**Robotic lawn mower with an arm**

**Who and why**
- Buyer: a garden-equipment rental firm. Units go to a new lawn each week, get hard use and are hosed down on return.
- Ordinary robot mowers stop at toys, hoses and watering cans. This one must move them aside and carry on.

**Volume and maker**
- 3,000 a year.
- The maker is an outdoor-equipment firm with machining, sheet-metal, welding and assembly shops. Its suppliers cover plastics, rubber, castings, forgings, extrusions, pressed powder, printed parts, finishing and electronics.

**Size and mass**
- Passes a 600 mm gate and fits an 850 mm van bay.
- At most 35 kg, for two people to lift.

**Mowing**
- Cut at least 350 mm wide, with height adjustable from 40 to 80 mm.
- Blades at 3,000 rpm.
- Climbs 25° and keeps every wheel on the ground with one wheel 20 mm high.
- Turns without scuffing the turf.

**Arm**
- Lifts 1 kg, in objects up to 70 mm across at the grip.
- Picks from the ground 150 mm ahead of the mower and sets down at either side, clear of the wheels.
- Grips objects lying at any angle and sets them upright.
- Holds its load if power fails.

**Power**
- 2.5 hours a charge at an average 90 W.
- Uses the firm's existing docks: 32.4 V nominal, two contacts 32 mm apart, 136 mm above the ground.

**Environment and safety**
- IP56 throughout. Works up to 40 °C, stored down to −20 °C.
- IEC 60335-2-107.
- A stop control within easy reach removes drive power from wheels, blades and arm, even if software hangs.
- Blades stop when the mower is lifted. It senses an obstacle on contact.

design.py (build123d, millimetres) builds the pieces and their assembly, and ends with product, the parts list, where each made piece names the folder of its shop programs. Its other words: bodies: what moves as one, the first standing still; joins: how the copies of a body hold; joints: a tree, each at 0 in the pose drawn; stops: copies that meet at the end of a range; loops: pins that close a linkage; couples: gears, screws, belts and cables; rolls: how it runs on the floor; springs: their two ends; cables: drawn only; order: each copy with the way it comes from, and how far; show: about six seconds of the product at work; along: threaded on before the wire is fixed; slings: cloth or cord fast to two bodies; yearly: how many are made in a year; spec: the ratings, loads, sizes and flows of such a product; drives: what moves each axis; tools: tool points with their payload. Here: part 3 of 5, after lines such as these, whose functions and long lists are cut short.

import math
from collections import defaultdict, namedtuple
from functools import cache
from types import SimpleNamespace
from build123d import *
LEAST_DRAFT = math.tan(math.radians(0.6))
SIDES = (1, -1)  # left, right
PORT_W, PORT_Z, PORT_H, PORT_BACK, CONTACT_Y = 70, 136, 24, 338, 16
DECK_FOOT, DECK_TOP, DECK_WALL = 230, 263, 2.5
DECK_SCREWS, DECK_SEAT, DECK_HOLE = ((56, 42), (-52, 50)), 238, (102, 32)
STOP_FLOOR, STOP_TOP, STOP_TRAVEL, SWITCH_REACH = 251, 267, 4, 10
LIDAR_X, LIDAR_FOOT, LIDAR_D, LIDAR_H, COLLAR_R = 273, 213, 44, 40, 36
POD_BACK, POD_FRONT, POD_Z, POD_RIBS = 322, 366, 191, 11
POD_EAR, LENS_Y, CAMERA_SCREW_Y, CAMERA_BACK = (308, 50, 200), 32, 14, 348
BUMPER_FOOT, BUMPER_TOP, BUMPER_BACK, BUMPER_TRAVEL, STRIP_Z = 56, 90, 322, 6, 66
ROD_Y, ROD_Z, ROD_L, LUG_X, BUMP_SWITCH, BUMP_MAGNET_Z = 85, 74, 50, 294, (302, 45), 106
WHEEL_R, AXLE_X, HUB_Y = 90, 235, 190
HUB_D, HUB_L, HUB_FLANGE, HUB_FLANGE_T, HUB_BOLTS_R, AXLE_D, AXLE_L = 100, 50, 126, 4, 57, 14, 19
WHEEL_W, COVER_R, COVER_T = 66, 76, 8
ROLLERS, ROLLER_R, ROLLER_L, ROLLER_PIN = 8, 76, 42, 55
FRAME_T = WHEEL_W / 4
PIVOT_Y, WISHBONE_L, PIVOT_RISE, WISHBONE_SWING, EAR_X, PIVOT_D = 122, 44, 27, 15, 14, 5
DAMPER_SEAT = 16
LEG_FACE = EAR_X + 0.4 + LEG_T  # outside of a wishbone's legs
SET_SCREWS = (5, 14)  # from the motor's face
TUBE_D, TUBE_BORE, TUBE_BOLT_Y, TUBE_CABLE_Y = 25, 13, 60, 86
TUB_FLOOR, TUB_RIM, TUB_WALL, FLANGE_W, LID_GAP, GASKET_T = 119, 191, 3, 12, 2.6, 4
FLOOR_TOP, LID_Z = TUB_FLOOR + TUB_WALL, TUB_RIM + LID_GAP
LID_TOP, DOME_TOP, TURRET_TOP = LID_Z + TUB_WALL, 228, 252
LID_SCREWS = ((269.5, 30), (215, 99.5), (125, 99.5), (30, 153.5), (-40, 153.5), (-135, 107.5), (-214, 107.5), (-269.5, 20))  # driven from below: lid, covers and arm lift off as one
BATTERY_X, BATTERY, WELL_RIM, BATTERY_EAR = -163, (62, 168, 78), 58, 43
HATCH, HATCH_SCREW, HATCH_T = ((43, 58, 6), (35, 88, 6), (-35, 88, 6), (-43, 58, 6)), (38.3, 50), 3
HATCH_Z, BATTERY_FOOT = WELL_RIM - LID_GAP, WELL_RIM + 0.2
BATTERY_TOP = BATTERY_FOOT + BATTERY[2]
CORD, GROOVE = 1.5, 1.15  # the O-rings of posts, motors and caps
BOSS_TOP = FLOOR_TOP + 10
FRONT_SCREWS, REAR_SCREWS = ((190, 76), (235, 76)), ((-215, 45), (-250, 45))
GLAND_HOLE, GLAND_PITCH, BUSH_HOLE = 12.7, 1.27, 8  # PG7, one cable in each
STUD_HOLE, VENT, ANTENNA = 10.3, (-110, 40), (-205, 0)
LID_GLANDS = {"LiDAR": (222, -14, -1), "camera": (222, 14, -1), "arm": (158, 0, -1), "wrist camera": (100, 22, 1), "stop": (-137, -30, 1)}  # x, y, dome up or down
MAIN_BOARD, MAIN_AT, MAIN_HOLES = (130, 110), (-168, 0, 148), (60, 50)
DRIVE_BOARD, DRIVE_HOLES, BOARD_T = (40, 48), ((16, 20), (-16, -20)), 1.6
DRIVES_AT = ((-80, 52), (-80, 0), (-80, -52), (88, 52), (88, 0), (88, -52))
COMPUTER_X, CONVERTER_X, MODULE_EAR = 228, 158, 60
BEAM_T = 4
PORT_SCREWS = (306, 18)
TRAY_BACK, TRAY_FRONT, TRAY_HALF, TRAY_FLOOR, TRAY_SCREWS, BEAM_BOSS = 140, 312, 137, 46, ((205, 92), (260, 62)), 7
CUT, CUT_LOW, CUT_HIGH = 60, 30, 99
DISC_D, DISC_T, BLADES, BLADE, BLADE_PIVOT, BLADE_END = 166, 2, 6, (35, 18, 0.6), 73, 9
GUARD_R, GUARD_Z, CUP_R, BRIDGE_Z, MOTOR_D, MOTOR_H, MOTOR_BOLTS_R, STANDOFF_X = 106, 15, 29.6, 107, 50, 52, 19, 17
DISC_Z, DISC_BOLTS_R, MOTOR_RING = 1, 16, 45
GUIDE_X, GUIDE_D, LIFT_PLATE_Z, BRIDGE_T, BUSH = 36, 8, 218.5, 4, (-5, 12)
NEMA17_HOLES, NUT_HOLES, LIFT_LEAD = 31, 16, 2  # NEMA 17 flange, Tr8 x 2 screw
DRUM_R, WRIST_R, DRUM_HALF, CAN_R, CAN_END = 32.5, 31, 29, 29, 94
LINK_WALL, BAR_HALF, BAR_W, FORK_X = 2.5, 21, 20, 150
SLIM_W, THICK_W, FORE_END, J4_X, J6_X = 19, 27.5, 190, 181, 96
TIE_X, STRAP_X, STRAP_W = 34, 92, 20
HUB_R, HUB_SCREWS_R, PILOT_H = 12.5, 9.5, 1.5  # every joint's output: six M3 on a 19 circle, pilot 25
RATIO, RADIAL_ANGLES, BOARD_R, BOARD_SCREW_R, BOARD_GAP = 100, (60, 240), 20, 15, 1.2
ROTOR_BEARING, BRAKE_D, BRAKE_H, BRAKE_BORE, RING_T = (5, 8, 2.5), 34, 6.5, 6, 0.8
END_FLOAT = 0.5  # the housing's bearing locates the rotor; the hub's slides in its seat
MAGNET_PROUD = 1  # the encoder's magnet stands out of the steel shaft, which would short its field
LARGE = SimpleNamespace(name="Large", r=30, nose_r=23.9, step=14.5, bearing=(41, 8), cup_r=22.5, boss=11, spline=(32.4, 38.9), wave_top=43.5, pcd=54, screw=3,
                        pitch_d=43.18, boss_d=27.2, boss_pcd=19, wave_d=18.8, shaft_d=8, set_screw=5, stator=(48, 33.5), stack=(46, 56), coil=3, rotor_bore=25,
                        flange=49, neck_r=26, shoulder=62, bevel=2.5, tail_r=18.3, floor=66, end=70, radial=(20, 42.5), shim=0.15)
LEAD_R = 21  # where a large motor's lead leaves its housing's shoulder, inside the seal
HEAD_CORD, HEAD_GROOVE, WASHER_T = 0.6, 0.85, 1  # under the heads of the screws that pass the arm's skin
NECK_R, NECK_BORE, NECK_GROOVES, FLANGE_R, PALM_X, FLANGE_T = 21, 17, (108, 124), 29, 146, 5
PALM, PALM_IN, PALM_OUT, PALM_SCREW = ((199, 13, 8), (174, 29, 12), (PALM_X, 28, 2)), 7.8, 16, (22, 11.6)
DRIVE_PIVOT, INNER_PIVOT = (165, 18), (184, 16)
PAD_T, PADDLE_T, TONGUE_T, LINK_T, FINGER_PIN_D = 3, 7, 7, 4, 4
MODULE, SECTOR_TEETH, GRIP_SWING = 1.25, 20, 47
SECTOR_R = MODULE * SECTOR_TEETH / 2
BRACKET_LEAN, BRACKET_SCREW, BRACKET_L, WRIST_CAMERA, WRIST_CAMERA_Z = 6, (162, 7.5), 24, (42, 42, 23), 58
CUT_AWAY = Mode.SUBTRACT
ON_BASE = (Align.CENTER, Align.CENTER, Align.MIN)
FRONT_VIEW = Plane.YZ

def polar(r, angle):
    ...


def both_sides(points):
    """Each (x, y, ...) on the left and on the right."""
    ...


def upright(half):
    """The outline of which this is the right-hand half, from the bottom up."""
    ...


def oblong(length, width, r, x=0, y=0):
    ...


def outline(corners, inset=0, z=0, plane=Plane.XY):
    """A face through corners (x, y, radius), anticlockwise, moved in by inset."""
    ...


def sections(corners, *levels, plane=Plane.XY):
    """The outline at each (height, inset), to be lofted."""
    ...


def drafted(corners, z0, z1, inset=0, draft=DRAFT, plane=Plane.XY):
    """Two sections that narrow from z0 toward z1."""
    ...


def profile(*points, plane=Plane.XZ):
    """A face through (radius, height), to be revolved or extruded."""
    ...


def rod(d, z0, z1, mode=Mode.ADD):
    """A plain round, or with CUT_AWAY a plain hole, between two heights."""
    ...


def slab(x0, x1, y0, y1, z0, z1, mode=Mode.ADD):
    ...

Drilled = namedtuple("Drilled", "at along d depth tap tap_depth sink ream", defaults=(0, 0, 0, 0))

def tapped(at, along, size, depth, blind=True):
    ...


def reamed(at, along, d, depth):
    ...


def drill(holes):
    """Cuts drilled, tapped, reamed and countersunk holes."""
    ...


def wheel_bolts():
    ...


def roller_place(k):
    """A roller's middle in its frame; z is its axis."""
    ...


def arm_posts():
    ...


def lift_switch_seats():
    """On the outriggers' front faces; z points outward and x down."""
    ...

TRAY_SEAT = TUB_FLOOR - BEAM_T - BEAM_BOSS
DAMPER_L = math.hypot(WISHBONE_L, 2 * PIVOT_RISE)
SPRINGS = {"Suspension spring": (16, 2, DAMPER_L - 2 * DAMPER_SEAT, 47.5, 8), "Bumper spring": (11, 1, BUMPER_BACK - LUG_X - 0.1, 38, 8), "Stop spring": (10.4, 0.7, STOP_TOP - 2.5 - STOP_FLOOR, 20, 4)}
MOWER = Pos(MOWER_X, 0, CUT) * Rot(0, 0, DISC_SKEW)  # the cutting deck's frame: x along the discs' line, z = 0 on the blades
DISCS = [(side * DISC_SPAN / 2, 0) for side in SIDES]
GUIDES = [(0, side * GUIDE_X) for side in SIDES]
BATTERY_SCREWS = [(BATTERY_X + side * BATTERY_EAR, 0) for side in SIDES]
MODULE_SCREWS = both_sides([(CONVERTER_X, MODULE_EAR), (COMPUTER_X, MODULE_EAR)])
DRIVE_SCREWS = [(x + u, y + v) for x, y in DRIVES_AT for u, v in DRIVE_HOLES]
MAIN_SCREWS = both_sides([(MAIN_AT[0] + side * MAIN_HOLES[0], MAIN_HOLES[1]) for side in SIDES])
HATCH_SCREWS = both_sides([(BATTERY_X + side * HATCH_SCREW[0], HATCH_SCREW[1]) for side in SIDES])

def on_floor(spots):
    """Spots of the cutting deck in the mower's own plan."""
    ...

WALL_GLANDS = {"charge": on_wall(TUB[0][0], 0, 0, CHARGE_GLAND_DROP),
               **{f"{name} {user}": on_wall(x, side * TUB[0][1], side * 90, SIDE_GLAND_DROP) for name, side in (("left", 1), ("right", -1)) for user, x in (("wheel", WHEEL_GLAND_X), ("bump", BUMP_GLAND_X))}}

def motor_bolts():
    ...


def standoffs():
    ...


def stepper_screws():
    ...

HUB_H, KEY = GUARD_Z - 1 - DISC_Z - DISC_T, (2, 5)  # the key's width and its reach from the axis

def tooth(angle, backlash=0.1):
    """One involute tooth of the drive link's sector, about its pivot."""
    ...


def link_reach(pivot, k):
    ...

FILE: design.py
def drive_link_sketch():
    """As the left one stands, about its pivot; it is bent to pass the inner link."""
    step, end, knee = 360 / SECTOR_TEETH, link_reach(DRIVE_PIVOT, 0), (3, 21)
    with BuildSketch() as sketch:
        add(profile((0, 0), *(polar(SECTOR_R - 1.25 * MODULE, -90 + step * k / 2) for k in range(-3, 8)), plane=Plane.XY))
        add([tooth(-90 + step * k) for k in range(-1, 4)])
        Circle(6.5)
        for a, b in (((0, 0), knee), (knee, end)):
            SlotCenterPoint(((a[0] + b[0]) / 2, (a[1] + b[1]) / 2), b, 9)
    return sketch.sketch


def inner_link_sketch():
    end = link_reach(INNER_PIVOT, 1)
    with BuildSketch() as sketch:
        SlotCenterPoint((end[0] / 2, end[1] / 2), end, 8.6)
    return sketch.sketch


def link_holes(pivot, k):
    return [reamed((*spot, LINK_T), (0, 0, -1), FINGER_PIN_D - 0.03, LINK_T) for spot in ((0, 0), link_reach(pivot, k))]


def pressed_link(sketch, holes):
    """As sintered, with its holes small."""
    with BuildPart() as link:
        extrude(sketch, LINK_T, dir=(0, 0, 1))
        with Locations(*(hole.at[:2] for hole in holes)):
            rod(FINGER_PIN_D - 0.4, 0, LINK_T, CUT_AWAY)
    return link.part


def make_drive_link():
    with BuildPart() as link:
        add(pressed_link(drive_link_sketch(), link_holes(DRIVE_PIVOT, 0)))
        drill(link_holes(DRIVE_PIVOT, 0))
    return link.part


def make_inner_link():
    with BuildPart() as link:
        add(pressed_link(inner_link_sketch(), link_holes(INNER_PIVOT, 1)))
        drill(link_holes(INNER_PIVOT, 1))
    return link.part


RACK_BACK, RACK_T = -7, 2 * PALM_IN - 0.2


def rack_sketch():
    """Teeth on both edges; x = 0 is the gap at the drive links' pivots."""
    pitch, line, slope = math.pi * MODULE, DRIVE_PIVOT[1] - SECTOR_R, math.tan(math.radians(20))
    edge = [(RACK_BACK, line + MODULE)]
    for k in range(-1, 4):
        for way, rise in ((-1, 1), (-1, -1.25), (1, -1.25), (1, 1)):
            edge.append((k * pitch + way * (pitch / 4 + 0.05 + rise * MODULE * slope), line + rise * MODULE))
    edge.append((3.75 * pitch, line + MODULE))
    return profile(*((x, -y) for x, y in edge), *reversed(edge), plane=Plane.XY)


def rack_holes():
    return [tapped((RACK_BACK, 0, RACK_T / 2), (1, 0, 0), 4, 8)]


def make_rack():
    with BuildPart() as rack:
        extrude(rack_sketch(), RACK_T)
        drill(rack_holes())
    return rack.part


BRACKET_PLATE = Plane((3, 0, 0), (0, 1, 0), (*polar(1, -BRACKET_LEAN)[:1], 0, polar(1, -BRACKET_LEAN)[1]))  # inner face of the back plate; its y is up


def bracket_holes():
    camera = [Drilled(tuple(BRACKET_PLATE.from_local_coords((side * 10, WRIST_CAMERA_Z, 0))), tuple(-BRACKET_PLATE.z_dir), 3.4, 4) for side in SIDES]
    return camera + [Drilled((BRACKET_SCREW[0] - PALM_X, side * BRACKET_SCREW[1], -0.1), (0, 0, 1), 3.4, 4) for side in SIDES]


def bracket_moulding():
    """A channel open to the front, which leans forward and ends in the camera's plate. The origin is the rear edge of its foot."""
    shape = upright(((15, 0, 2), (14, 28, 10), (21, 38, 4), (21, 79, 6)))
    knee = BRACKET_PLATE.from_local_coords((0, 36, 0)).X
    with BuildPart() as bracket:
        loft(drafted(shape, BRACKET_L, -1, 0, LEAST_DRAFT, FRONT_VIEW), ruled=True)
        split(bisect_by=BRACKET_PLATE.offset(-3))
        with BuildPart(mode=CUT_AWAY):
            loft(drafted(shape, BRACKET_L, -1, 2.8, LEAST_DRAFT, FRONT_VIEW), ruled=True)
            extrude(profile((BRACKET_L + 1, 31), (BRACKET_L + 1, 90), (0, 90), (0, 36), (knee, 36)), 30, both=True)
            split(bisect_by=BRACKET_PLATE)
    return bracket.part


def make_camera_bracket():
    with BuildPart() as bracket:
        add(bracket_moulding())
        drill(bracket_holes())
    return bracket.part


# ---------------------------------------------------------------- joint cartridges: z runs inward from the hub's face

def bolt_circle(size):
    return [polar(size.pcd / 2, 30 + 60 * k) for k in range(6)]


def side_threads(size, z, bore_r):
    return [tapped((*polar(size.r, angle), z), (*polar(-1, angle), 0), 3, size.r - bore_r, blind=False) for angle in RADIAL_ANGLES]


def carrier_profile(size):
    """Outside from the nose, and inside from the nose."""
    r, seat, end, face = size.r - 0.02, size.bearing[0] / 2 + 0.012, PILOT_H + size.bearing[1], size.spline[0]
    outside = [(size.nose_r - 0.4, 0.5), (size.nose_r, 0.9), (size.nose_r, size.step), (r - 0.4, size.step), (r, size.step + 0.4), (r, face - 0.4), (r - 0.4, face)]
    inside = [(seat - 1.5, 0.5), (seat - 1.5, PILOT_H), (seat, PILOT_H), (seat, end), (seat + 0.7, end), (seat + 0.7, end + 0.9), (seat, end + 0.9),
              (seat, end + 1.7), (size.cup_r, end + 1.7 + size.cup_r - seat), (size.cup_r, face)]
    return outside, inside


def carrier_holes(size):
    bolts = [Drilled((*spot, size.spline[0]), (0, 0, -1), size.screw + 0.3, size.spline[0] - size.step + 0.3) for spot in bolt_circle(size)]
    return bolts + side_threads(size, size.radial[0], size.cup_r)


def make_bearing_carrier(size):
    outside, inside = carrier_profile(size)
    with BuildPart() as carrier:
        revolve(profile(*outside, *reversed(inside)), Axis.Z)
        drill(carrier_holes(size))
    return carrier.part


def boss_h(size):
    return round(0.084 * size.pitch_d, 1)


def hub_profile(size):
    end, tip, seat = PILOT_H + size.bearing[1], size.boss + 3.5, ROTOR_BEARING[1] / 2 + 0.012
    face, pilot, tight, back = size.shim, HUB_R - 0.01, HUB_R + 0.005, size.boss - size.shim
    outside = [(pilot - 0.4, face), (pilot, face + 0.4), (pilot, PILOT_H), (tight, PILOT_H + 0.3), (tight, end), (HUB_R + 1.7, end), (HUB_R + 1.7, back), (5.49, back), (5.49, tip - 0.3), (5.19, tip)]
    floor = tip - ROTOR_BEARING[2] - END_FLOAT
    return outside, [(3.5, face), (3.5, floor), (seat, floor), (seat, tip)]


def flexspline_screws(size):
    return [polar(size.boss_pcd / 2, 30 + 60 * k) for k in range(6)]


def hub_holes(size):
    spots = [polar(HUB_SCREWS_R, 60 * k) for k in range(6)] + flexspline_screws(size)
    return [tapped((*spot, size.shim), (0, 0, 1), 3, size.boss - 2 * size.shim, blind=False) for spot in spots]


def make_output_hub(size):
    outside, inside = hub_profile(size)
    with BuildPart() as hub:
        revolve(profile(*outside, *reversed(inside)), Axis.Z)
        drill(hub_holes(size))
    return hub.part


def shaft_profile(size):
    """From the journal in the hub over the wave generator's, the rotor's and the brake's seats to the magnet's end."""
    start, journal, seat, drum_r = size.boss + 3.5 - ROTOR_BEARING[2], ROTOR_BEARING[0] / 2 - 0.012, size.shaft_d / 2 - 0.005, size.rotor_bore / 2 - 0.015
    (low, high), end = size.stack, size.end - MAGNET_PROUD
    return [(journal - 0.3, start), (journal, start + 0.3), (journal, start + ROTOR_BEARING[2]), (2.9, start + ROTOR_BEARING[2]), (2.9, start + 4), (seat, start + 5),
            (seat, size.wave_top), (drum_r - 0.5, size.wave_top), (drum_r, size.wave_top + 0.5), (drum_r, high), (drum_r + 1, high), (drum_r + 1, high + 1),
            (BRAKE_BORE / 2 - 0.015, high + 1), (BRAKE_BORE / 2 - 0.015, size.floor), (journal, size.floor), (journal, end - 0.3), (journal - 0.3, end)]


def make_rotor_shaft(size):
    points = shaft_profile(size)
    with BuildPart() as shaft:
        revolve(profile((0, points[0][1]), *points, (0, points[-1][1])), Axis.Z)
        rod(3.05, size.end - 2, size.end, CUT_AWAY)
    return shaft.part


def housing_profile(size):
    r, start, bore, seat = size.r - 0.02, size.spline[1], size.stator[0] / 2 + 0.02, ROTOR_BEARING[1] / 2 + 0.012
    corner = [(size.neck_r, size.shoulder - size.bevel), (size.neck_r - size.bevel, size.shoulder)][:2 if size.bevel else 1]  # the bus passes between the bevel and the seal
    outside = [(r - 0.4, start), (r, start + 0.4), (r, size.flange - 0.4), (r - 0.4, size.flange), (size.neck_r, size.flange), *corner, (size.tail_r, size.shoulder), (size.tail_r, size.end - 3.5), (BOARD_SCREW_R + 2.4, size.end)]
    inside = [(bore + 0.4, start), (bore, start + 0.4), (bore, size.stack[1]), (bore - 0.8, size.stack[1]), (bore - 0.8, size.shoulder - 2.4), (BRAKE_D / 2 + 0.02, size.shoulder - 2.4),
              (BRAKE_D / 2 + 0.02, size.floor), (seat, size.floor), (seat, size.floor + ROTOR_BEARING[2]), (3.5, size.floor + ROTOR_BEARING[2]), (3.5, size.end)]
    return outside, inside


def board_screws():
    return [(0, side * BOARD_SCREW_R) for side in SIDES]


def housing_holes(size):
    bolts = [tapped((*spot, size.spline[1]), (0, 0, 1), size.screw, 6.5) for spot in bolt_circle(size)]
    leads = Drilled((LEAD_R, 0, size.shoulder), (0, 0, -1), 3.2, 2.6) if size is LARGE else Drilled((size.neck_r, 0, size.stack[1] + 1.8), (-1, 0, 0), 3.2, 3)
    return [*bolts, *side_threads(size, size.radial[1], size.stator[0] / 2), leads, *(Drilled((*spot, size.end), (0, 0, -1), 2.4, 4.3) for spot in board_screws())]


def make_motor_housing(size):
    outside, inside = housing_profile(size)
    with BuildPart() as housing:
        revolve(profile(*outside, *reversed(inside)), Axis.Z)
        drill(housing_holes(size))
    return housing.part


BOARD_FLAT, BUS_PLUG_Y = 17, 4.5  # the flats leave a way for the cables


def make_joint_board():
    with BuildPart() as bare:
        rod(2 * BOARD_R, 0, BOARD_T)
        slab(-BOARD_FLAT, BOARD_FLAT, -BOARD_R - 1, BOARD_R + 1, 0, BOARD_T, Mode.INTERSECT)
        with Locations(*board_screws()):
            rod(2.2, 0, BOARD_T, CUT_AWAY)
    return bare.part

# ---------------------------------------------------------------- bought parts

HEADS = {"ISO4762": {2: (3.8, 2), 2.5: (4.5, 2.5), 3: (5.5, 3), 4: (7, 4), 5: (8.5, 5)}, "ISO7380": {3: (5.7, 1.65), 4: (7.6, 2.2), 5: (9.5, 2.75)},
         "ISO10642": {3: (6.72, 1.86), 4: (8.96, 2.48)}, "TAPPING": {2.9: (5.5, 2.4), 3.5: (6.6, 2.9), 4.2: (8, 3.5)}}


def hexagon(across_flats, z0, z1, mode=Mode.ADD):
    extrude(profile(*(polar(across_flats / math.sqrt(3), 60 * k) for k in range(6)), plane=Plane.XY.offset(z0)), z1 - z0, mode=mode)


def tube(outside, inside, z0, z1):
    with BuildPart() as ring:
        rod(outside, z0, z1)
        rod(inside, z0, z1, CUT_AWAY)
    return ring.part

def make_screw(code):
    """A screw by its standard and size, such as "ISO4762 M3x8"."""
    kind, size = code.split()
    d, length = (float(v) for v in size.lstrip("M").split("x"))
    head, high = HEADS[kind][d] if kind in HEADS else (d, 0)
    shank = [(0, -length), (0.38 * d, -length), (d / 2, 0.12 * d - length)]
    crown = {"ISO4762": [(d / 2, 0), (head / 2, 0), (head / 2, high)], "ISO4026": [(d / 2, 0)], "ISO10642": [(d / 2, -high), (head / 2, 0)]}.get(
        kind, [(d / 2, 0), (head / 2, 0), (head / 2, 0.25 * high), (0.3 * head, high)])
    top = crown[-1][1]
    with BuildPart() as screw:
        revolve(profile(*shank, *crown, (0, top)), Axis.Z)
        hexagon((0.8 if kind == "ISO4762" else 0.5 if kind == "ISO4026" else 0.6) * d, top - 0.45 * d, top, CUT_AWAY)
    return screw.part


def make_sealing_screw(length):
    """Countersunk M3, with a groove under its head."""
    root = -HEADS["ISO10642"][3][1]
    with BuildPart() as screw:
        add(make_screw(f"ISO10642 M3x{length}"))
        add(tube(3 + 2 * HEAD_GROOVE, 3, root, root + HEAD_GROOVE), mode=CUT_AWAY)
    return screw.part


def make_head_ring():
    """It is squeezed between that groove and the countersink."""
    inset = HEAD_GROOVE * (1 - math.sqrt(0.5))
    with BuildPart() as ring:
        with Locations((0, 0, HEAD_GROOVE - inset - HEADS["ISO10642"][3][1])):
            Torus(1.5 + inset, HEAD_CORD / 2)
    return ring.part


def make_round(d, length):
    """A dowel pin or a disc magnet."""
    edge = min(0.1 * d, 0.1 * length)
    with BuildPart() as pin:
        revolve(profile((0, 0), (d / 2 - edge, 0), (d / 2, edge), (d / 2, length - edge), (d / 2 - edge, length), (0, length)), Axis.Z)
    return pin.part


def make_hex_nut(across_flats, d, high):
    with BuildPart() as nut:
        hexagon(across_flats, 0, high)
        rod(d, 0, high, CUT_AWAY)
    return nut.part


def make_shoulder_screw(head, high, d, length, thread, reach):
    """z = 0 is the shoulder's end, and the thread points down."""
    with BuildPart() as screw:
        revolve(profile((0, -reach), (thread / 2, -reach), (thread / 2, 0), (d / 2, 0), (d / 2, length), (head / 2, length), (head / 2, length + high), (0, length + high)), Axis.Z)
        hexagon(0.6 * thread, length + 0.3 * high, length + high, CUT_AWAY)
    return screw.part


def make_bearing_ring(bore, outside, width, outer):
    race = bore + 0.4 * (outside - bore)
    seat, back, edge = (outside / 2, race / 2 + 0.03, -0.2) if outer else (bore / 2, race / 2, 0.2)
    with BuildPart() as ring:
        revolve(profile((back, 0), (seat + edge, 0), (seat, 0.2), (seat, width - 0.2), (seat + edge, width), (back, width)), Axis.Z)
    return ring.part


def make_o_ring(bore, cord=CORD):
    with BuildPart() as ring:
        Torus((bore + cord) / 2, cord / 2)
    return ring.part


def make_friction_shim():
    with BuildPart() as shim:
        add(tube(2 * HUB_R - 0.8, 11.2, 0, LARGE.shim))
        with PolarLocations(HUB_SCREWS_R, 6):
            rod(3.4, 0, LARGE.shim, CUT_AWAY)
    return shim.part


# Cable gland PG7
CABLE_GLAND_D = 12.5  # entry thread, major diameter
CABLE_GLAND_TL = 8  # length of the entry thread, from the hexagon
CABLE_GLAND_RING = 1  # sealing ring under the hexagon, squeezed
CABLE_GLAND_S = 15  # spanner size of body and dome nut
CABLE_GLAND_H = 21  # height above the panel, tightened
CABLE_GLAND_HEX = 5.0  # top of the body's hexagon above the panel
CABLE_GLAND_NECK = 12.3  # neck inside the dome nut
CABLE_GLAND_SEAL = 9.5  # outside of the seal
CABLE_GLAND_CMAX = 6.5  # thickest cable
CABLE_GLAND_NS = 18  # spanner size of the locknut
CABLE_GLAND_NT = 5  # thickness of the locknut
CABLE_GLAND_PANEL = 2  # panel between sealing ring and locknut, as drawn


def cable_gland_helper(s, z, h):
    with BuildPart() as hexagon:
        with Locations((0, 0, z)):
            Cylinder(0.578 * s, h, align=(Align.CENTER, Align.CENTER, Align.MIN))
        chamfer(hexagon.faces().sort_by(Axis.Z)[-1].edges(), 0.05 * s)
        with BuildSketch(Plane.XY.offset(z)):
            RegularPolygon(s / 2, 6, major_radius=False)
        extrude(amount=h, mode=Mode.INTERSECT)
    return hexagon.part


def make_cable_gland_body():
    r, top, end = CABLE_GLAND_D / 2, 0.66 * CABLE_GLAND_H, CABLE_GLAND_RING - CABLE_GLAND_TL
    with BuildPart() as body:
        add(cable_gland_helper(CABLE_GLAND_S, CABLE_GLAND_RING, CABLE_GLAND_HEX - CABLE_GLAND_RING))
        with BuildSketch(Plane.XZ):  # entry thread below, neck for the dome nut above
            Polygon((0, end), (r - 0.7, end), (r, end + 0.7), (r, CABLE_GLAND_RING + 0.5), (CABLE_GLAND_NECK / 2, CABLE_GLAND_RING + 0.5), (CABLE_GLAND_NECK / 2, top), (0, top), align=None)
        revolve(axis=Axis.Z)
        with BuildSketch(Plane.XZ):  # cable bore, and the pocket of the seal
            Polygon((0, -CABLE_GLAND_TL - 1), (CABLE_GLAND_CMAX / 2 + 0.4, -CABLE_GLAND_TL - 1), (CABLE_GLAND_CMAX / 2 + 0.4, CABLE_GLAND_HEX), (CABLE_GLAND_SEAL / 2, CABLE_GLAND_HEX), (CABLE_GLAND_SEAL / 2, top + 1), (0, top + 1), align=None)
        revolve(axis=Axis.Z, mode=Mode.SUBTRACT)
    return body.part


def make_cable_gland_seal():
    with BuildPart() as seal:
        with BuildSketch(Plane.XZ):
            Polygon((CABLE_GLAND_CMAX / 2, CABLE_GLAND_HEX), (CABLE_GLAND_SEAL / 2 - 0.05, CABLE_GLAND_HEX), (CABLE_GLAND_SEAL / 2 - 0.05, 0.7 * CABLE_GLAND_H), (CABLE_GLAND_CMAX / 2 + 0.6, 0.93 * CABLE_GLAND_H), (CABLE_GLAND_CMAX / 2, 0.93 * CABLE_GLAND_H), align=None)
        revolve(axis=Axis.Z)
        with BuildSketch():  # the sealing ring under the hexagon
            Circle(CABLE_GLAND_S / 2)
            Circle(CABLE_GLAND_D / 2 + 0.1, mode=Mode.SUBTRACT)
        extrude(amount=CABLE_GLAND_RING)
    return seal.part


def make_cable_gland_dome_nut():
    low, mouth = CABLE_GLAND_HEX + 1, CABLE_GLAND_CMAX / 2 + 0.7
    with BuildPart() as nut:
        add(cable_gland_helper(CABLE_GLAND_S, low, 0.64 * CABLE_GLAND_H - low))
        with BuildSketch(Plane.XZ):  # the rounded dome
            with BuildLine():
                Polyline((0, low), (0.48 * CABLE_GLAND_S, low), (0.48 * CABLE_GLAND_S, 0.7 * CABLE_GLAND_H))
                RadiusArc((0.48 * CABLE_GLAND_S, 0.7 * CABLE_GLAND_H), (mouth + 0.5, CABLE_GLAND_H), -0.42 * CABLE_GLAND_S)
                Polyline((mouth + 0.5, CABLE_GLAND_H), (0, CABLE_GLAND_H), (0, low))
            make_face()
        revolve(axis=Axis.Z)
        with BuildSketch(Plane.XZ):  # thread, then the cone that squeezes the seal
            Polygon((0, low - 1), (CABLE_GLAND_NECK / 2 + 0.05, low - 1), (CABLE_GLAND_NECK / 2 + 0.05, 0.67 * CABLE_GLAND_H), (CABLE_GLAND_SEAL / 2, 0.7 * CABLE_GLAND_H + 0.1), (mouth, 0.93 * CABLE_GLAND_H), (mouth, CABLE_GLAND_H + 1), (0, CABLE_GLAND_H + 1), align=None)
        revolve(axis=Axis.Z, mode=Mode.SUBTRACT)
    return nut.part


def make_cable_gland_locknut():
    with BuildPart() as nut:
        add(cable_gland_helper(CABLE_GLAND_NS, CABLE_GLAND_PANEL, CABLE_GLAND_NT), rotation=(180, 0, 0))
        Cylinder(CABLE_GLAND_D / 2 + 0.05, 4 * CABLE_GLAND_H, mode=Mode.SUBTRACT)
    return nut.part


def make_ring_terminal():
    """The wire leaves along +x."""
    with BuildPart() as lug:
        extrude(outline([(8, -2, 0), (8, 2, 0), (4, 4, 1), (-4, 4, 4), (-4, -4, 4), (4, -4, 1)]), 1.6)
        with Locations(Pos(0, 0, 2.1) * Rot(0, 90, 0)):
            rod(4.3, 7, 14)
            rod(2.6, 8, 14, CUT_AWAY)
        rod(4.3, 0, 1.6, CUT_AWAY)
    return lug.part


def band(corners, thick, width):
    with BuildPart() as strap:
        extrude(outline(corners, -thick), width)
        extrude(outline(corners), width, mode=CUT_AWAY)
    return strap.part


def make_cable_tie():
    """Round the hand's can, and the camera's cable in its sharpest corner; z runs along the hand."""
    r = CAN_R + 0.02
    with BuildPart() as tie:
        add(band([(r, -r, r), (r, r, 19), (-r, r, r), (-r, -r, r)], 1.2, 3.6))
        slab(-6.4, 0, r + 0.3, r + 4.6, -0.5, 4.1)
    return tie.part


def make_cable_strap():
    """Round the upper link, and the camera's cable on its left; z runs along the link."""
    y, z = BAR_HALF + 0.02, BAR_W + 0.02
    return band([(y, 8 - z, 1), (y, z - 8, 1), (y - 7.8, z, 1), (7.8 - y, z, 1), (-y, z - 8, 1), (-y, 8 - z, 1), (7.8 - y, -z, 1), (0, -z - 4.5, 2), (y - 7.8, -z, 1)], 1.5, STRAP_W)


def make_cable_bush():
    """z = 0 is under its flange."""
    with BuildPart() as bush:
        revolve(profile((2.3, -6), (BUSH_HOLE / 2 - 0.3, -6), (BUSH_HOLE / 2 + 0.12, -5), (BUSH_HOLE / 2 + 0.12, 0), (5.5, 0), (5, 1.2), (2.3, 1.2)), Axis.Z)
    return bush.part


STUD_BELOW = 4  # the vent's and the antenna's thread under the lid


def make_vent():
    with BuildPart() as vent:
        revolve(profile((0, -STUD_BELOW), (5, -STUD_BELOW), (5, TUB_WALL), (8, TUB_WALL), (8, TUB_WALL + 4), (6, TUB_WALL + 6), (0, TUB_WALL + 6)), Axis.Z)
    return vent.part


def make_antenna():
    with BuildPart() as antenna:
        revolve(profile((0, -TUB_WALL - STUD_BELOW), (5, -TUB_WALL - STUD_BELOW), (5, 0), (24, 0), (24, 8), (19, 13), (0, 13)), Axis.Z)
    return antenna.part


def make_battery():
    length, width, high = BATTERY
    with BuildPart() as pack:
        extrude(outline(oblong(length, width, 5), z=BATTERY_FOOT), high)
        slab(12, 28, -80, -64, BATTERY_TOP, BATTERY_TOP + 9)  # XT60 socket
    return pack.part


def make_module(high):
    """A finned metal case with two ears: the converter or the vision computer."""
    with BuildPart() as case:
        extrude(outline(oblong(50, 2 * MODULE_EAR - 14, 3)), high)
        extrude(outline(oblong(16, 2 * MODULE_EAR + 12, 5)), 3)
        for k in range(-3, 4):
            slab(6 * k - 2, 6 * k + 2, -MODULE_EAR, MODULE_EAR, high - 8, high, CUT_AWAY)
        with Locations(*both_sides([(0, MODULE_EAR)])):
            rod(4.8, 0, 3, CUT_AWAY)
    return case.part


def make_magnet_switch():
    """Hangs under z = 0; its screw is at the origin."""
    with BuildPart() as switch:
        slab(-4, SWITCH_REACH + 5, -5, 5, -2, 0)
        slab(SWITCH_REACH - 5, SWITCH_REACH + 5, -5, 5, -7, 0)
        rod(3.2, -2, 0, CUT_AWAY)
    return switch.part


def make_lidar():
    r, base = LIDAR_D / 2, LIDAR_H - 19
    with BuildPart() as lidar:
        rod(LIDAR_D, 0, base + 0.5)
        with Locations((0, 0, base - 1)):
            Sphere(r - 2, 0, align=ON_BASE)
        with Locations((0, 15), (0, -15)):
            rod(3, 0, 7, CUT_AWAY)
    return lidar.part


def make_front_camera():
    """z looks forward."""
    with BuildPart() as camera:
        extrude(outline(oblong(2 * LENS_Y + 20, 22, 3)), 2)
        slab(-9, 9, -9, 9, -6, 0)
        for side in SIDES:
            with Locations((side * LENS_Y, 0)):
                rod(14, 2, POD_FRONT - CAMERA_BACK - 2.5)
                rod(9, POD_FRONT - CAMERA_BACK - 3.5, POD_FRONT, CUT_AWAY)
            with Locations((side * CAMERA_SCREW_Y, 0)):
                rod(3.2, 0, 2, CUT_AWAY)
    return camera.part


def make_wrist_camera():
    width, high, deep = WRIST_CAMERA
    with BuildPart() as camera:
        loft(sections(oblong(width, high, 5), (0, 0.8), (0.8, 0), (deep - 0.8, 0), (deep, 0.8)), ruled=True)
        extrude(outline(oblong(width - 6, 17, 4, 0, 4), z=deep), -0.6, mode=CUT_AWAY)
        slab(width / 2, width / 2 + 14, -3.5, 3.5, 4, 16)  # plug
        for side in SIDES:
            with Locations((side * 9, 4)):
                rod(9, deep - 2, deep, CUT_AWAY)
            with Locations((side * 10, 0)):
                rod(3, 0, 5, CUT_AWAY)
    return camera.part


def make_hub_motor_shell():
    top = HUB_L - HUB_FLANGE_T
    with BuildPart() as shell:
        revolve(profile((9.1, -HUB_FLANGE_T), (HUB_FLANGE / 2, -HUB_FLANGE_T), (HUB_FLANGE / 2, 0), (HUB_D / 2, 0), (HUB_D / 2, top - 4), (HUB_D / 2 - 4, top), (0, top),
                        (0, top - 3), (HUB_D / 2 - 5, top - 3), (HUB_D / 2 - 5, 0), (9.1, 0)), Axis.Z)
        with wheel_bolts():
            rod(4.5, -HUB_FLANGE_T, 0, CUT_AWAY)
    return shell.part


def make_hub_motor_stator():
    """With the hollow axle, whose flat faces +x."""
    face = -HUB_FLANGE_T - 1
    with BuildPart() as stator:
        revolve(profile((2.6, face - AXLE_L), (AXLE_D / 2 - 0.02, face - AXLE_L), (AXLE_D / 2 - 0.02, face), (9, face), (9, 0.2), (HUB_D / 2 - 5.3, 0.2), (HUB_D / 2 - 5.3, HUB_L - HUB_FLANGE_T - 3.2),
                        (0, HUB_L - HUB_FLANGE_T - 3.2), (0, face), (2.6, face)), Axis.Z)
        slab(AXLE_D / 2 - 1, AXLE_D, -AXLE_D, AXLE_D, face - AXLE_L, face, CUT_AWAY)
    return stator.part


def damper_strokes():
    """How far the damper shortens and lengthens."""
    length = lambda swing: math.dist(polar(WISHBONE_L, swing), (0, 2 * PIVOT_RISE))
    return DAMPER_L - length(WISHBONE_SWING), length(-WISHBONE_SWING) - DAMPER_L


def damper_eye(z):
    with Locations(Pos(0, 0, z) * Rot(0, 90, 0)):
        Cylinder(5.5, 2 * EAR_X - 10.6)
        Cylinder(PIVOT_D / 2 + 0.03, 2 * EAR_X, mode=CUT_AWAY)


def make_damper_body():
    shorter, longer = damper_strokes()
    with BuildPart() as damper:
        revolve(profile((0, 4), (3.5, 4), (5.5, 8), (5.5, DAMPER_SEAT - 2), (8.5, DAMPER_SEAT - 2), (8.5, DAMPER_SEAT), (5.5, DAMPER_SEAT), (5.5, 36), (2.05, 36),
                        (2.05, 24 + longer), (4.05, 24 + longer), (4.05, 20 - shorter), (0, 20 - shorter)), Axis.Z)
        damper_eye(0)
    return damper.part


def make_damper_rod():
    with BuildPart() as damper:
        rod(8, 20, 24)
        rod(4, 24, DAMPER_L - DAMPER_SEAT + 4)
    return damper.part


def make_damper_eye():
    seat = DAMPER_L - DAMPER_SEAT
    with BuildPart() as eye:
        revolve(profile((2, seat - 3), (5.8, seat - 3), (5.8, seat), (8.5, seat), (8.5, seat + 2), (3.5, seat + 2), (3.5, DAMPER_L - 4), (0, DAMPER_L - 4), (0, seat + 5), (2, seat + 5)), Axis.Z)
        damper_eye(DAMPER_L)
    return eye.part


def make_blade_motor():
    with BuildPart() as motor:
        revolve(profile((5.05, 0), (MOTOR_D / 2, 0), (MOTOR_D / 2, MOTOR_H - 1), (MOTOR_D / 2 - 1, MOTOR_H), (0, MOTOR_H), (0, MOTOR_H - 10), (12.3, MOTOR_H - 10), (12.3, 10), (5.05, 10)), Axis.Z)
        with motor_bolts():
            rod(4, 0, 8, CUT_AWAY)
        with Locations((STANDOFF_X, 0), (-STANDOFF_X, 0)):
            rod(4, MOTOR_H - 8, MOTOR_H, CUT_AWAY)
    return motor.part


def make_blade_rotor():
    end = -HUB_H - 0.5
    with BuildPart() as rotor:
        revolve(profile((2, end), (4, end), (4, -1), (5, -1), (5, 10.1), (12, 10.1), (12, MOTOR_H - 10.1), (0, MOTOR_H - 10.1), (0, 0), (2, 0)), Axis.Z)
        slab(3, KEY[1] - 0.1, -KEY[0] / 2, KEY[0] / 2, end + 1, -2)
    return rotor.part


STANDOFF_L = BRIDGE_Z - GUARD_Z - MOTOR_H


def make_standoff():
    with BuildPart() as standoff:
        hexagon(7, 0, STANDOFF_L)
        rod(4, -6, 0)
        rod(4, STANDOFF_L - 10, STANDOFF_L, CUT_AWAY)
    return standoff.part


def make_lift_motor():
    with BuildPart() as motor:
        extrude(outline(oblong(42, 42, 4)), 23)
        rod(22, -2, 0)
        rod(8.1, -2, 4, CUT_AWAY)
        rod(16.2, 4, 19, CUT_AWAY)
        with stepper_screws():
            rod(3, 0, 5, CUT_AWAY)
    return motor.part


def make_lift_screw():
    with BuildPart() as screw:
        rod(8, -96, 5)
        rod(16, 4.1, 18.9)
    return screw.part


def make_lift_nut():
    with BuildPart() as nut:
        rod(22, 0, 3.5)
        rod(10.2, -11.5, 0)
        rod(8.1, -11.5, 3.5, CUT_AWAY)
        with Locations((NUT_HOLES / 2, 0), (-NUT_HOLES / 2, 0)):
            rod(3.4, 0, 3.5, CUT_AWAY)
    return nut.part


def make_circular_spline(size):
    with BuildPart() as ring:
        rod(2 * size.r - 0.04, *size.spline)
        rod(1.002 * size.pitch_d, *size.spline, CUT_AWAY)
        with Locations(*bolt_circle(size)):
            rod(size.screw + 0.4, *size.spline, CUT_AWAY)
    return ring.part


def make_flexspline(size):
    r, t, b, low, (start, end) = 0.4965 * size.pitch_d, 0.012 * size.pitch_d, size.boss_d / 2, size.boss, size.spline
    with BuildPart() as cup:
        revolve(profile((5.5, low), (b, low), (b, low + t / 2), (r - 4 * t, low + t / 2), (r - t / 2, low + 4 * t), (r - t / 2, start - t), (r, start), (r, end), (r - 1.5 * t, end),
                        (r - 1.5 * t, low + 4.5 * t), (r - 4.5 * t, low + 1.5 * t), (b, low + 1.5 * t), (b, low + boss_h(size)), (5.5, low + boss_h(size))), Axis.Z)
        with Locations(*flexspline_screws(size)):
            rod(3.4, low, start, CUT_AWAY)
    return cup.part


def set_screw_z(size):
    return (size.spline[1] + size.wave_top) / 2


def make_wave_generator(size):
    with BuildPart() as plug:
        rod(0.95 * size.pitch_d, size.spline[0], size.spline[1] - 0.3)
        rod(size.wave_d, size.spline[0], size.wave_top)
        rod(size.shaft_d, size.spline[0], size.wave_top, CUT_AWAY)
        with Locations(Pos(0, 0, set_screw_z(size)) * Rot(0, 90, 0)):
            rod(3, 0, size.wave_d, CUT_AWAY)
    return plug.part


def make_stator(size):
    (outside, bore), (low, high) = size.stator, size.stack
    with BuildPart() as stator:
        rod(outside, low, high)
        rod(outside - 3, low - size.coil, high + size.coil)
        rod(bore, low - size.coil, high + size.coil, CUT_AWAY)
    return stator.part


def make_rotor(size):
    return tube(size.stator[1] - 1, size.rotor_bore, *size.stack)


def make_brake():
    """z = 0 lies on the housing's floor."""
    with BuildPart() as brake:
        rod(BRAKE_D, -BRAKE_H, 0)
        rod(BRAKE_BORE + 4.2, -BRAKE_H, 0, CUT_AWAY)
        rod(24.4, 1 - BRAKE_H, 2.7 - BRAKE_H, CUT_AWAY)
        with Locations(*board_screws()):
            rod(2, -5, 0, CUT_AWAY)
    return brake.part


def make_brake_disc():
    with BuildPart() as disc:
        rod(BRAKE_BORE + 4, -BRAKE_H, -1)
        rod(24, 1.1 - BRAKE_H, 2.6 - BRAKE_H)
        rod(BRAKE_BORE, -BRAKE_H, 0, CUT_AWAY)
    return disc.part


GRIP_STROKE = round(math.radians(GRIP_SWING) * SECTOR_R, 1)


def make_grip_actuator():
    """Along z, in the neck's frame."""
    with BuildPart() as case:
        rod(2 * NECK_BORE - 4, J6_X + 7, PALM_X)
        rod(2 * NECK_BORE + 3.9, PALM_X - 3, PALM_X)
        rod(6.05, PALM_X - 4, PALM_X, CUT_AWAY)
        rod(10.1, PALM_X - 8 - GRIP_STROKE, PALM_X - 4, CUT_AWAY)
    return case.part


def make_grip_rod():
    back = DRIVE_PIVOT[0] + RACK_BACK
    with BuildPart() as ram:
        rod(10, PALM_X - 8, PALM_X - 4)
        rod(6, PALM_X - 4, back)
        rod(4, back, back + 6)
    return ram.part

# ---------------------------------------------------------------- where every copy stands, what holds it, and when it goes in

PLACES, BODIES, JOINS, JOINTS, LOOPS, COUPLES, STOPS, COILS, DRIVES, ORDER = defaultdict(list), defaultdict(list, frame=[]), [], [], [], [], [], [], [], []
ORIGIN, FLIP, UP, DOWN, AHEAD, ASTERN = Pos(), Rot(180, 0, 0), (0, 0, 1), (0, 0, -1), (1, 0, 0), (-1, 0, 0)
SIDE_NAME = {1: "left", -1: "right"}
SCREW_NAMES = {"ISO4762": "Cap screw", "ISO7380": "Button screw", "ISO10642": "Countersunk screw", "ISO4026": "Set screw", "TAPPING": "Tapping screw"}
SCREWS = {}


def at(piece, body, *places):
    """Stands copies of a piece on a body, and gives their names."""
    first = len(PLACES[piece]) + 1
    PLACES[piece] += places
    names = [f"{piece}-{first + k}" for k in range(len(places))]
    BODIES[body] += names
    return names


def placed(piece, shape):
    return [place * shape for place in PLACES[piece]]


def point(place, *local):
    return [round(v, 3) for v in (place * Pos(*local or (0, 0, 0))).position]


def way(place, *local):
    """A direction of that frame, its z unless another is given."""
    return [round(v, 6) for v in (place * Pos(*local or UP)).position - place.position]


def put(names, source=None, travel=0):
    return {"put": names, **({"from": list(source), "travel": travel} if source else {})}


def group(name, steps, source, travel):
    return [{"group": name, "steps": steps}, put([f"@{name}"], source, travel)]


def screws(code, body, *places, lock="thread lock"):
    """The steps that drive these screws, each along its own axis."""
    kind, size = code.split()
    piece, steps = f"{SCREW_NAMES[kind]} {size}" + ("" if kind == "TAPPING" else f", {lock}"), defaultdict(list)
    SCREWS[piece] = code
    for name, place in zip(at(piece, body, *places), places):
        steps[tuple(round(v, 5) + 0.0 for v in way(place))].append(name)
    return [put(names, source, float(size.split("x")[1]) + 6) for source, names in steps.items()]


def from_above(spots, z, frame=ORIGIN):
    return [frame * Pos(x, y, z) for x, y, *_ in spots]


def from_below(spots, z, frame=ORIGIN):
    return [place * FLIP for place in from_above(spots, z, frame)]


def join(how, names, others):
    JOINS.extend([a, b, how] for a, b in zip(names, others * len(names) if len(others) == 1 else others))


def joint(name, kind, on, place, axis=UP, moves=None, **words):
    JOINTS.append({"name": name, "type": kind, "on": on, "moves": moves or name, "at": point(place), "axis": way(place, *axis), **words})


def spring(piece, place, foot, head):
    """A coil spring between two bodies."""
    names = at(piece, foot, place)
    COILS.append({"copy": names[0], "from": [foot, point(place)], "to": [head, point(place, 0, 0, SPRINGS[piece][2])]})
    return names


def spots_of(locations):
    return [tuple(place.position)[:2] for place in locations]


def cable_bushes(body, holder, *places):
    names = at("Cable bush", body, *places)
    join("press", names, holder)
    return put(names, way(places[0]), 8)


def glands(*places):
    """Each from the side of its dome, with its nut from the other."""
    steps = []
    for place in places:
        unit = [at(f"Gland {part}", "frame", place)[0] for part in ("body", "seal", "dome nut")]
        steps += [put(unit, way(place), 10), put(at("Gland locknut", "frame", place * Pos(0, 0, CABLE_GLAND_PANEL - TUB_WALL)), way(place, *DOWN), 6)]
    return steps


REAR_GLANDS = from_above(both_sides([(-AXLE_X, TUBE_CABLE_Y)]), FLOOR_TOP)
LID_PORTS = {name: Pos(x, y, LID_TOP) if up > 0 else Pos(x, y, LID_Z) * FLIP for name, (x, y, up) in LID_GLANDS.items()}


def build_frame():
    tub = at("Tub", "frame", ORIGIN)
    under, axle = TUB_FLOOR - BEAM_T, at("Rear axle tube", "frame", Pos(-AXLE_X, 0, WHEEL_R))
    return [put(tub), *glands(*REAR_GLANDS, *WALL_GLANDS.values()), put(at("Front beam", "frame", ORIGIN), DOWN, 70), *screws("TAPPING 4.2x16", "frame", *from_below(both_sides(FRONT_SCREWS), under)),
            put(at("Post O-ring", "frame", *from_above(arm_posts(), FLOOR_TOP - GROOVE / 2)), UP, 80),
            put(at("Arm post", "frame", *from_above(arm_posts(), TUB_FLOOR)), UP, 80), *screws("ISO4762 M5x12", "frame", *from_below(arm_posts(), under)),
            put(at("Rear block", "frame", ORIGIN), DOWN, 70), *screws("TAPPING 4.2x16", "frame", *from_below(both_sides(REAR_SCREWS), under)),
            *group("rear axle", [put(axle), cable_bushes("frame", axle, *from_above(both_sides([(-AXLE_X, TUBE_CABLE_Y)]), WHEEL_R + TUBE_D / 2))], DOWN, 60),
            *screws("ISO4762 M5x35", "frame", *from_below(both_sides([(-AXLE_X, TUBE_BOLT_Y)]), WHEEL_R - TUBE_D / 2))]


DISC_FRAMES = [MOWER * Pos(*spot) for spot in DISCS]
BRIDGE, LIFT_PLATE = MOWER * Pos(0, 0, BRIDGE_Z), MOWER * Pos(0, 0, LIFT_PLATE_Z - CUT)


def build_cutting_deck():
    carrier = [put(at("Deck carrier", "deck", MOWER))]
    for side, frame in zip(SIDES, DISC_FRAMES):
        disc = f"{SIDE_NAME[side]} disc"
        motor = at("Blade motor", "deck", frame * Pos(0, 0, GUARD_Z)) + at("Blade motor rotor", disc, frame * Pos(0, 0, GUARD_Z))
        standoff = at("Standoff", "deck", *from_above([(STANDOFF_X, 0), (-STANDOFF_X, 0)], GUARD_Z + MOTOR_H, frame))
        carrier += [put(at("Motor O-ring", "deck", frame * Pos(0, 0, GUARD_Z - GROOVE / 2)), UP, 100), *group(f"{disc} motor", [put(motor), put(standoff, UP, 10)], UP, 110), *screws("ISO7380 M4x10", "deck", *from_below(spots_of(motor_bolts()), GUARD_Z - 3, frame))]
        joint(disc, "hinge", "deck", frame)
        DRIVES.append({"joint": disc, "by": motor, "rated": 0.3, "peak": 0.55, "speed": 18000})
    guides = at("Guide post", "frame", *from_above(on_floor(GUIDES), FLOOR_TOP))
    bellows = at("Bellows", "frame", *from_above(on_floor(DISCS), FLOOR_TOP))
    bridge, bushes = at("Deck bridge", "deck", BRIDGE), at("Guide bush", "deck", *from_above(GUIDES, BUSH[0] + 1, BRIDGE))
    motor = at("Lift motor", "frame", LIFT_PLATE * Pos(0, 0, DISC_T)) + at("Lift screw", "lift screw", LIFT_PLATE * Pos(0, 0, DISC_T))
    nut, plate = at("Lift nut", "deck", BRIDGE * Pos(0, 0, BRIDGE_T)), at("Lift plate", "frame", LIFT_PLATE)
    join("press", bushes, bridge)
    join("snap", bellows, ["Tub-1"])
    joint("lift", "slide", "frame", BRIDGE, moves="deck", range=[CUT_LOW - CUT, CUT_HIGH - CUT])
    joint("lift screw", "hinge", "frame", LIFT_PLATE)
    COUPLES.append({"follows": "lift screw", "drive": "lift", "ratio": -360 / LIFT_LEAD, "between": [motor[1], *nut], "unit": True})
    STOPS.extend([{"joint": "lift", "at": CUT_LOW - CUT, "between": [*bridge, "Tub-1"]}, {"joint": "lift", "at": CUT_HIGH - CUT, "between": [*bridge, *plate]}])
    DRIVES.append({"joint": "lift", "by": motor, "rated": 100, "peak": 150, "speed": 3})
    return [put(guides, UP, 80), put(at("Sealing washer", "frame", *from_below(on_floor(GUIDES), TUB_FLOOR)), DOWN, 10), *screws("ISO7380 M4x10", "frame", *from_below(on_floor(GUIDES), TUB_FLOOR - 1)),
            put(bellows, UP, 80), *group("carrier", carrier, DOWN, 120),
            *group("bridge", [put(bridge), put(bushes, UP, 20), cable_bushes("deck", bridge, *from_above(DISCS, BRIDGE_T, BRIDGE)), put(nut, UP, 15),
                              *screws("ISO7380 M3x8", "deck", *from_above([(NUT_HOLES / 2, 0), (-NUT_HOLES / 2, 0)], BRIDGE_T + 3.5, BRIDGE))], UP, 80),
            *screws("ISO4762 M4x12", "deck", *from_above(standoffs(), BRIDGE_T, BRIDGE)),
            *group("lift", [put(plate), put(motor, UP, 100), *screws("ISO7380 M3x6", "frame", *from_below(spots_of(stepper_screws()), 0, LIFT_PLATE))], UP, 100),
            *screws("ISO7380 M4x10", "frame", *from_above(GUIDES, DISC_T, LIFT_PLATE))]


def build_tray():
    return [put(at("Nose tray", "frame", ORIGIN), DOWN, 70), *screws("TAPPING 3.5x9.5", "frame", *from_below(both_sides(TRAY_SCREWS), TRAY_SEAT - 2.5))]


def build_discs():
    steps = []
    for side, frame in zip(SIDES, DISC_FRAMES):
        disc = f"{SIDE_NAME[side]} disc"
        pivots, blades = [frame * Rot(0, 0, k * 360 / BLADES) * Pos(BLADE_PIVOT, 0) for k in range(BLADES)], []
        for k, pivot in enumerate(pivots, 1):
            blades += at("Blade", f"{disc} blade {k}", pivot * Pos(0, 0, 0.2))
            joint(f"{disc} blade {k}", "hinge", disc, pivot)
        parts = [put(at("Cutting disc", disc, frame * Pos(0, 0, DISC_Z))), put(at("Disc hub", disc, frame * Pos(0, 0, DISC_Z + DISC_T)), UP, 15),
                 *screws("ISO7380 M4x8", disc, *from_below([polar(DISC_BOLTS_R, 120 * k) for k in range(3)], DISC_Z, frame)),
                 put(blades, DOWN, 10), put(at("Blade screw", disc, *(pivot * Pos(0, 0, DISC_Z) * FLIP for pivot in pivots)), DOWN, 12),
                 put(at("Lock nut M4", disc, *(pivot * Pos(0, 0, DISC_Z + DISC_T) for pivot in pivots)), UP, 10)]
        steps += [*group(disc, parts, DOWN, 30), *screws("ISO7380 M4x10", disc, frame * Pos(0, 0, DISC_Z) * FLIP)]
    return steps


def wheel_frame(end, side):
    return Pos(end * AXLE_X, side * (HUB_Y + HUB_FLANGE_T), WHEEL_R) * Rot(-90 * side, 0, 0)


def build_wheel(end, side, carrier):
    """A wheel on its hub motor, and the set screws on the axle's flat."""
    name, frame = f"{'front' if end > 0 else 'rear'} {SIDE_NAME[side]} wheel", wheel_frame(end, side)
    flat = frame if end > 0 else frame * Rot(0, 0, 90 * side)
    motor = at("Hub motor stator", carrier, flat) + at("Hub motor shell", name, frame)
    steps, out, tread = [put(motor)], way(frame), []
    if end < 0:
        rim, tread = at("Rear rim", name, frame), at("Rear tyre", name, frame)
        join("press", tread, rim)
        steps += [put(rim, out, 60), put(tread, out, 80)]
    else:
        for row in (0, 1):
            middle = frame * Pos(0, 0, FRAME_T * (1 + 2 * row)) * Rot(0, 0, 45 + (row - 0.5) * 180 / ROLLERS)
            steps.append(put(at("Omni frame", name, middle * FLIP), out, 60))
            for k in range(ROLLERS):
                roller, place = f"{name} roller {row * ROLLERS + k + 1}", middle * roller_place(k)
                tread += at("Omni roller", roller, place)
                joint(roller, "hinge", name, place)
                steps += group(roller, [put(tread[-1:]), put(at("Roller pin", name, place * Pos(0, 0, -ROLLER_PIN / 2)), way(place), 55)], out, 50)
            steps.append(put(at("Omni frame", name, middle), out, 50))
    cover, inserts = at("Wheel cover", name, frame * Pos(0, 0, WHEEL_W)), at("Insert M4", name, *from_below(spots_of(wheel_bolts()), WHEEL_W, frame))
    join("press", inserts, cover)
    steps += [*group(f"{name} cover", [put(cover), put(inserts, way(frame, *DOWN), 8)], out, 20), *screws("ISO4762 M4x75", name, *from_below(spots_of(wheel_bolts()), -HUB_FLANGE_T, frame), lock="nylon patch")]
    joint(name, "hinge", carrier, frame, (0, 0, side))
    DRIVES.append({"joint": name, "by": motor, "rated": 5, "peak": 10, "speed": round(math.degrees(800 / WHEEL_R))})
    TREADS.append([name, *tread])
    return [*group(name, steps, out, 40), *screws("ISO4026 M5x6", carrier, *(flat * Pos(AXLE_D / 2 + 5, 0, -HUB_FLANGE_T - z) * Rot(0, 90, 0) for z in SET_SCREWS))]


TREADS = []


def build_suspension(side):
    """Two wishbones, the knuckle, and the damper from the upper inner pivot to the lower outer one."""
    name, steps, outer_pins = SIDE_NAME[side], [], []
    lower, upper, knuckle, damper, ram = (f"{name} {part}" for part in ("lower wishbone", "upper wishbone", "knuckle", "damper", "damper rod"))
    pivot = lambda outer, level: Pos(AXLE_X, side * (PIVOT_Y + outer * WISHBONE_L), WHEEL_R + level * PIVOT_RISE)
    strut = Location(Plane(pivot(0, 1).position, AHEAD, pivot(1, -1).position - pivot(0, 1).position))
    unit = at("Damper body", damper, strut) + at("Damper rod", ram, strut)
    coil_over = spring("Suspension spring", strut * Pos(0, 0, DAMPER_SEAT), damper, ram)
    outward = (0, side, 0)
    steps += group(damper, [put(unit), put(coil_over, way(strut), 45), put(at("Damper eye", ram, strut), way(strut), 12)], outward, 70)
    for body, level in ((lower, -1), (upper, 1)):
        bone = at("Wishbone", body, pivot(0, level) * Rot(90 - 90 * side, 0, 0))
        pins = at("Pivot pin", body, *(pivot(outer, level) * Rot(0, 90, 0) * Pos(0, 0, -20) for outer in (0, 1)))
        join("press", pins, bone)
        if level > 0:
            magnet = at("Switch magnet", body, pivot(0.5, level) * Pos(-LEG_FACE, 0) * Rot(0, 90, 0))
            join("glue", magnet, bone)
            steps += group(body, [put(bone), put(magnet, ASTERN, 6)], UP, 30)
        else:
            steps.append(put(bone, DOWN, 30))
        steps.append(put(pins[:1], AHEAD, 42))
        outer_pins += pins[1:]
    steps += [put(at("Knuckle", knuckle, wheel_frame(1, side) * Pos(0, 0, -HUB_FLANGE_T - 1)), outward, 40), put(outer_pins, AHEAD, 42)]
    axis = (side, 0, 0)
    joint(f"{name} suspension", "hinge", "frame", pivot(0, -1), axis, lower, range=[-WISHBONE_SWING, WISHBONE_SWING])
    joint(upper, "hinge", "frame", pivot(0, 1), axis)
    joint(knuckle, "hinge", lower, pivot(1, -1), axis)
    joint(damper, "hinge", "frame", pivot(0, 1), axis)
    joint(ram, "slide", damper, strut, range=[-round(damper_strokes()[0], 2), round(damper_strokes()[1], 2)])
    LOOPS.extend({"between": pair, "at": point(pivot(1, level)), "axis": list(axis)} for pair, level in (([knuckle, upper], 1), ([ram, lower], -1)))
    STOPS.extend({"joint": f"{name} suspension", "at": swing, "between": unit[::-1]} for swing in (-WISHBONE_SWING, WISHBONE_SWING))
    return steps + build_wheel(1, side, knuckle)


def build_lift_switches():
    """One behind each upper wishbone, with its face to the magnet."""
    seats = lift_switch_seats()
    return [put(at("Magnet switch", "frame", *(seat * FLIP for seat in seats)), way(seats[0]), 10), *screws("TAPPING 2.9x6.5", "frame", *(seat * Pos(0, 0, 2) for seat in seats))]


STUDS_AT = {side: Pos(PORT_BACK, side * CONTACT_Y, PORT_Z) * Rot(0, -90, 0) for side in SIDES}  # z points astern and x up

def build_nose():
    bumper, (x, y), seat = at("Bumper", "bumper", ORIGIN), BUMP_SWITCH, BUMPER_BACK + 0.3
    strip, magnets = at("Bumper strip", "bumper", ORIGIN), at("Switch magnet", "bumper", *from_above(both_sides([(x + SWITCH_REACH, y)]), BUMP_MAGNET_Z - 3))
    rods = at("Bumper rod", "bumper", *(Pos(seat, side * ROD_Y, ROD_Z) * Rot(0, -90, 0) for side in SIDES))
    nuts = at("Lock nut M6", "bumper", *(Pos(seat + 3.2, side * ROD_Y, ROD_Z) * Rot(0, 90, 0) * Rot(0, 0, 30) for side in SIDES))
    coils = [name for side in SIDES for name in spring("Bumper spring", Pos(LUG_X + 0.1, side * ROD_Y, ROD_Z) * Rot(0, 90, 0), "frame", "bumper")]
    port = [put(at("Charging port", "frame", ORIGIN)), put(at("Charging contact", "frame", *(stud * FLIP for stud in STUDS_AT.values())), AHEAD, 35)]
    port += [put(at(piece, "frame", *(stud * Pos(0, 0, z) for stud in STUDS_AT.values())), ASTERN, 14) for piece, z in (("Thin nut M4", 3), ("Ring terminal", 5), ("Lock nut M4", 6.6))]
    join("glue", strip, bumper)
    join("glue", magnets, bumper)
    joint("bumper", "slide", "frame", Pos(seat, 0, ROD_Z), AHEAD, range=[-BUMPER_TRAVEL, 0])
    STOPS.extend([{"joint": "bumper", "at": -BUMPER_TRAVEL, "between": [*bumper, "Front beam-1"]}, {"joint": "bumper", "at": 0, "between": [rods[0], "Front beam-1"]}])
    under = TUB_FLOOR - BEAM_T
    return [put(at("Magnet switch", "frame", *from_above(both_sides([BUMP_SWITCH]), under)), DOWN, 60), *screws("TAPPING 2.9x6.5", "frame", *from_below(both_sides([BUMP_SWITCH]), under - 2)),
            put(rods, ASTERN, 65), put(coils, AHEAD, 45), *group("bumper", [put(bumper), put(strip, AHEAD, 30), put(magnets, UP, 6)], AHEAD, 40), {"put": nuts, "path": [[9, 0, 0], [0, 0, -30]]},
            *group("port", port, UP, 80), *screws("TAPPING 3.5x13", "frame", *from_above(both_sides([PORT_SCREWS]), FLOOR_TOP))]


MAIN, DRIVE_FRAMES = Pos(*MAIN_AT), from_above(DRIVES_AT, BOSS_TOP)


def build_electrics():
    modules = at("Arm converter", "frame", Pos(CONVERTER_X, 0, BOSS_TOP)) + at("Vision computer", "frame", Pos(COMPUTER_X, 0, BOSS_TOP))
    fittings = at("Vent", "frame", Pos(*VENT, LID_Z)) + at("Antenna", "frame", Pos(*ANTENNA, LID_TOP))
    lid = [put(at("Lid", "frame", ORIGIN)), *glands(*LID_PORTS.values()), put(fittings, UP, 15), put(at("Panel nut", "frame", *from_below((VENT, ANTENNA), LID_Z)), DOWN, 10)]
    return [put(modules, UP, 80), *screws("TAPPING 4.2x13", "frame", *from_above(MODULE_SCREWS, BOSS_TOP + 3)),
            put(at("Battery bar", "frame", Pos(BATTERY_X, 0, BATTERY_TOP)), UP, 70), *screws("TAPPING 4.2x13", "frame", *from_above(BATTERY_SCREWS, BATTERY_TOP + DISC_T)),
            put(at("Drive board", "frame", *DRIVE_FRAMES), UP, 120), *screws("TAPPING 2.9x9.5", "frame", *from_above(DRIVE_SCREWS, BOSS_TOP + BOARD_T)),
            put(at("Main board", "frame", MAIN), UP, 60), *screws("TAPPING 3.5x13", "frame", *from_above(MAIN_SCREWS, MAIN_AT[2] + BOARD_T)),
            put(at("Post O-ring", "frame", *from_above(arm_posts(), LID_Z + GROOVE / 2)), UP, 10), put(at("Lid gasket", "frame", Pos(0, 0, TUB_RIM)), UP, 60), *group("lid", lid, UP, 70),
            *screws("TAPPING 3.5x13", "frame", *from_below(both_sides(LID_SCREWS), TUB_RIM - TUB_WALL))]


def build_battery():
    """The pack goes in last, from below."""
    hatch, gasket = at("Battery hatch", "frame", Pos(BATTERY_X, 0, HATCH_Z - HATCH_T)), at("Hatch gasket", "frame", Pos(BATTERY_X, 0, HATCH_Z))
    join("glue", gasket, hatch)
    return [put(at("Battery", "frame", Pos(BATTERY_X, 0)), DOWN, 100), *group("hatch", [put(hatch), put(gasket, UP, 10)], DOWN, 20), *screws("TAPPING 3.5x13", "frame", *from_below(HATCH_SCREWS, HATCH_Z - HATCH_T))]


CAMERA = FRONT_VIEW.location * Pos(0, POD_Z, CAMERA_BACK)
DECK_PORT = Pos(*DECK_HOLE, DECK_TOP)
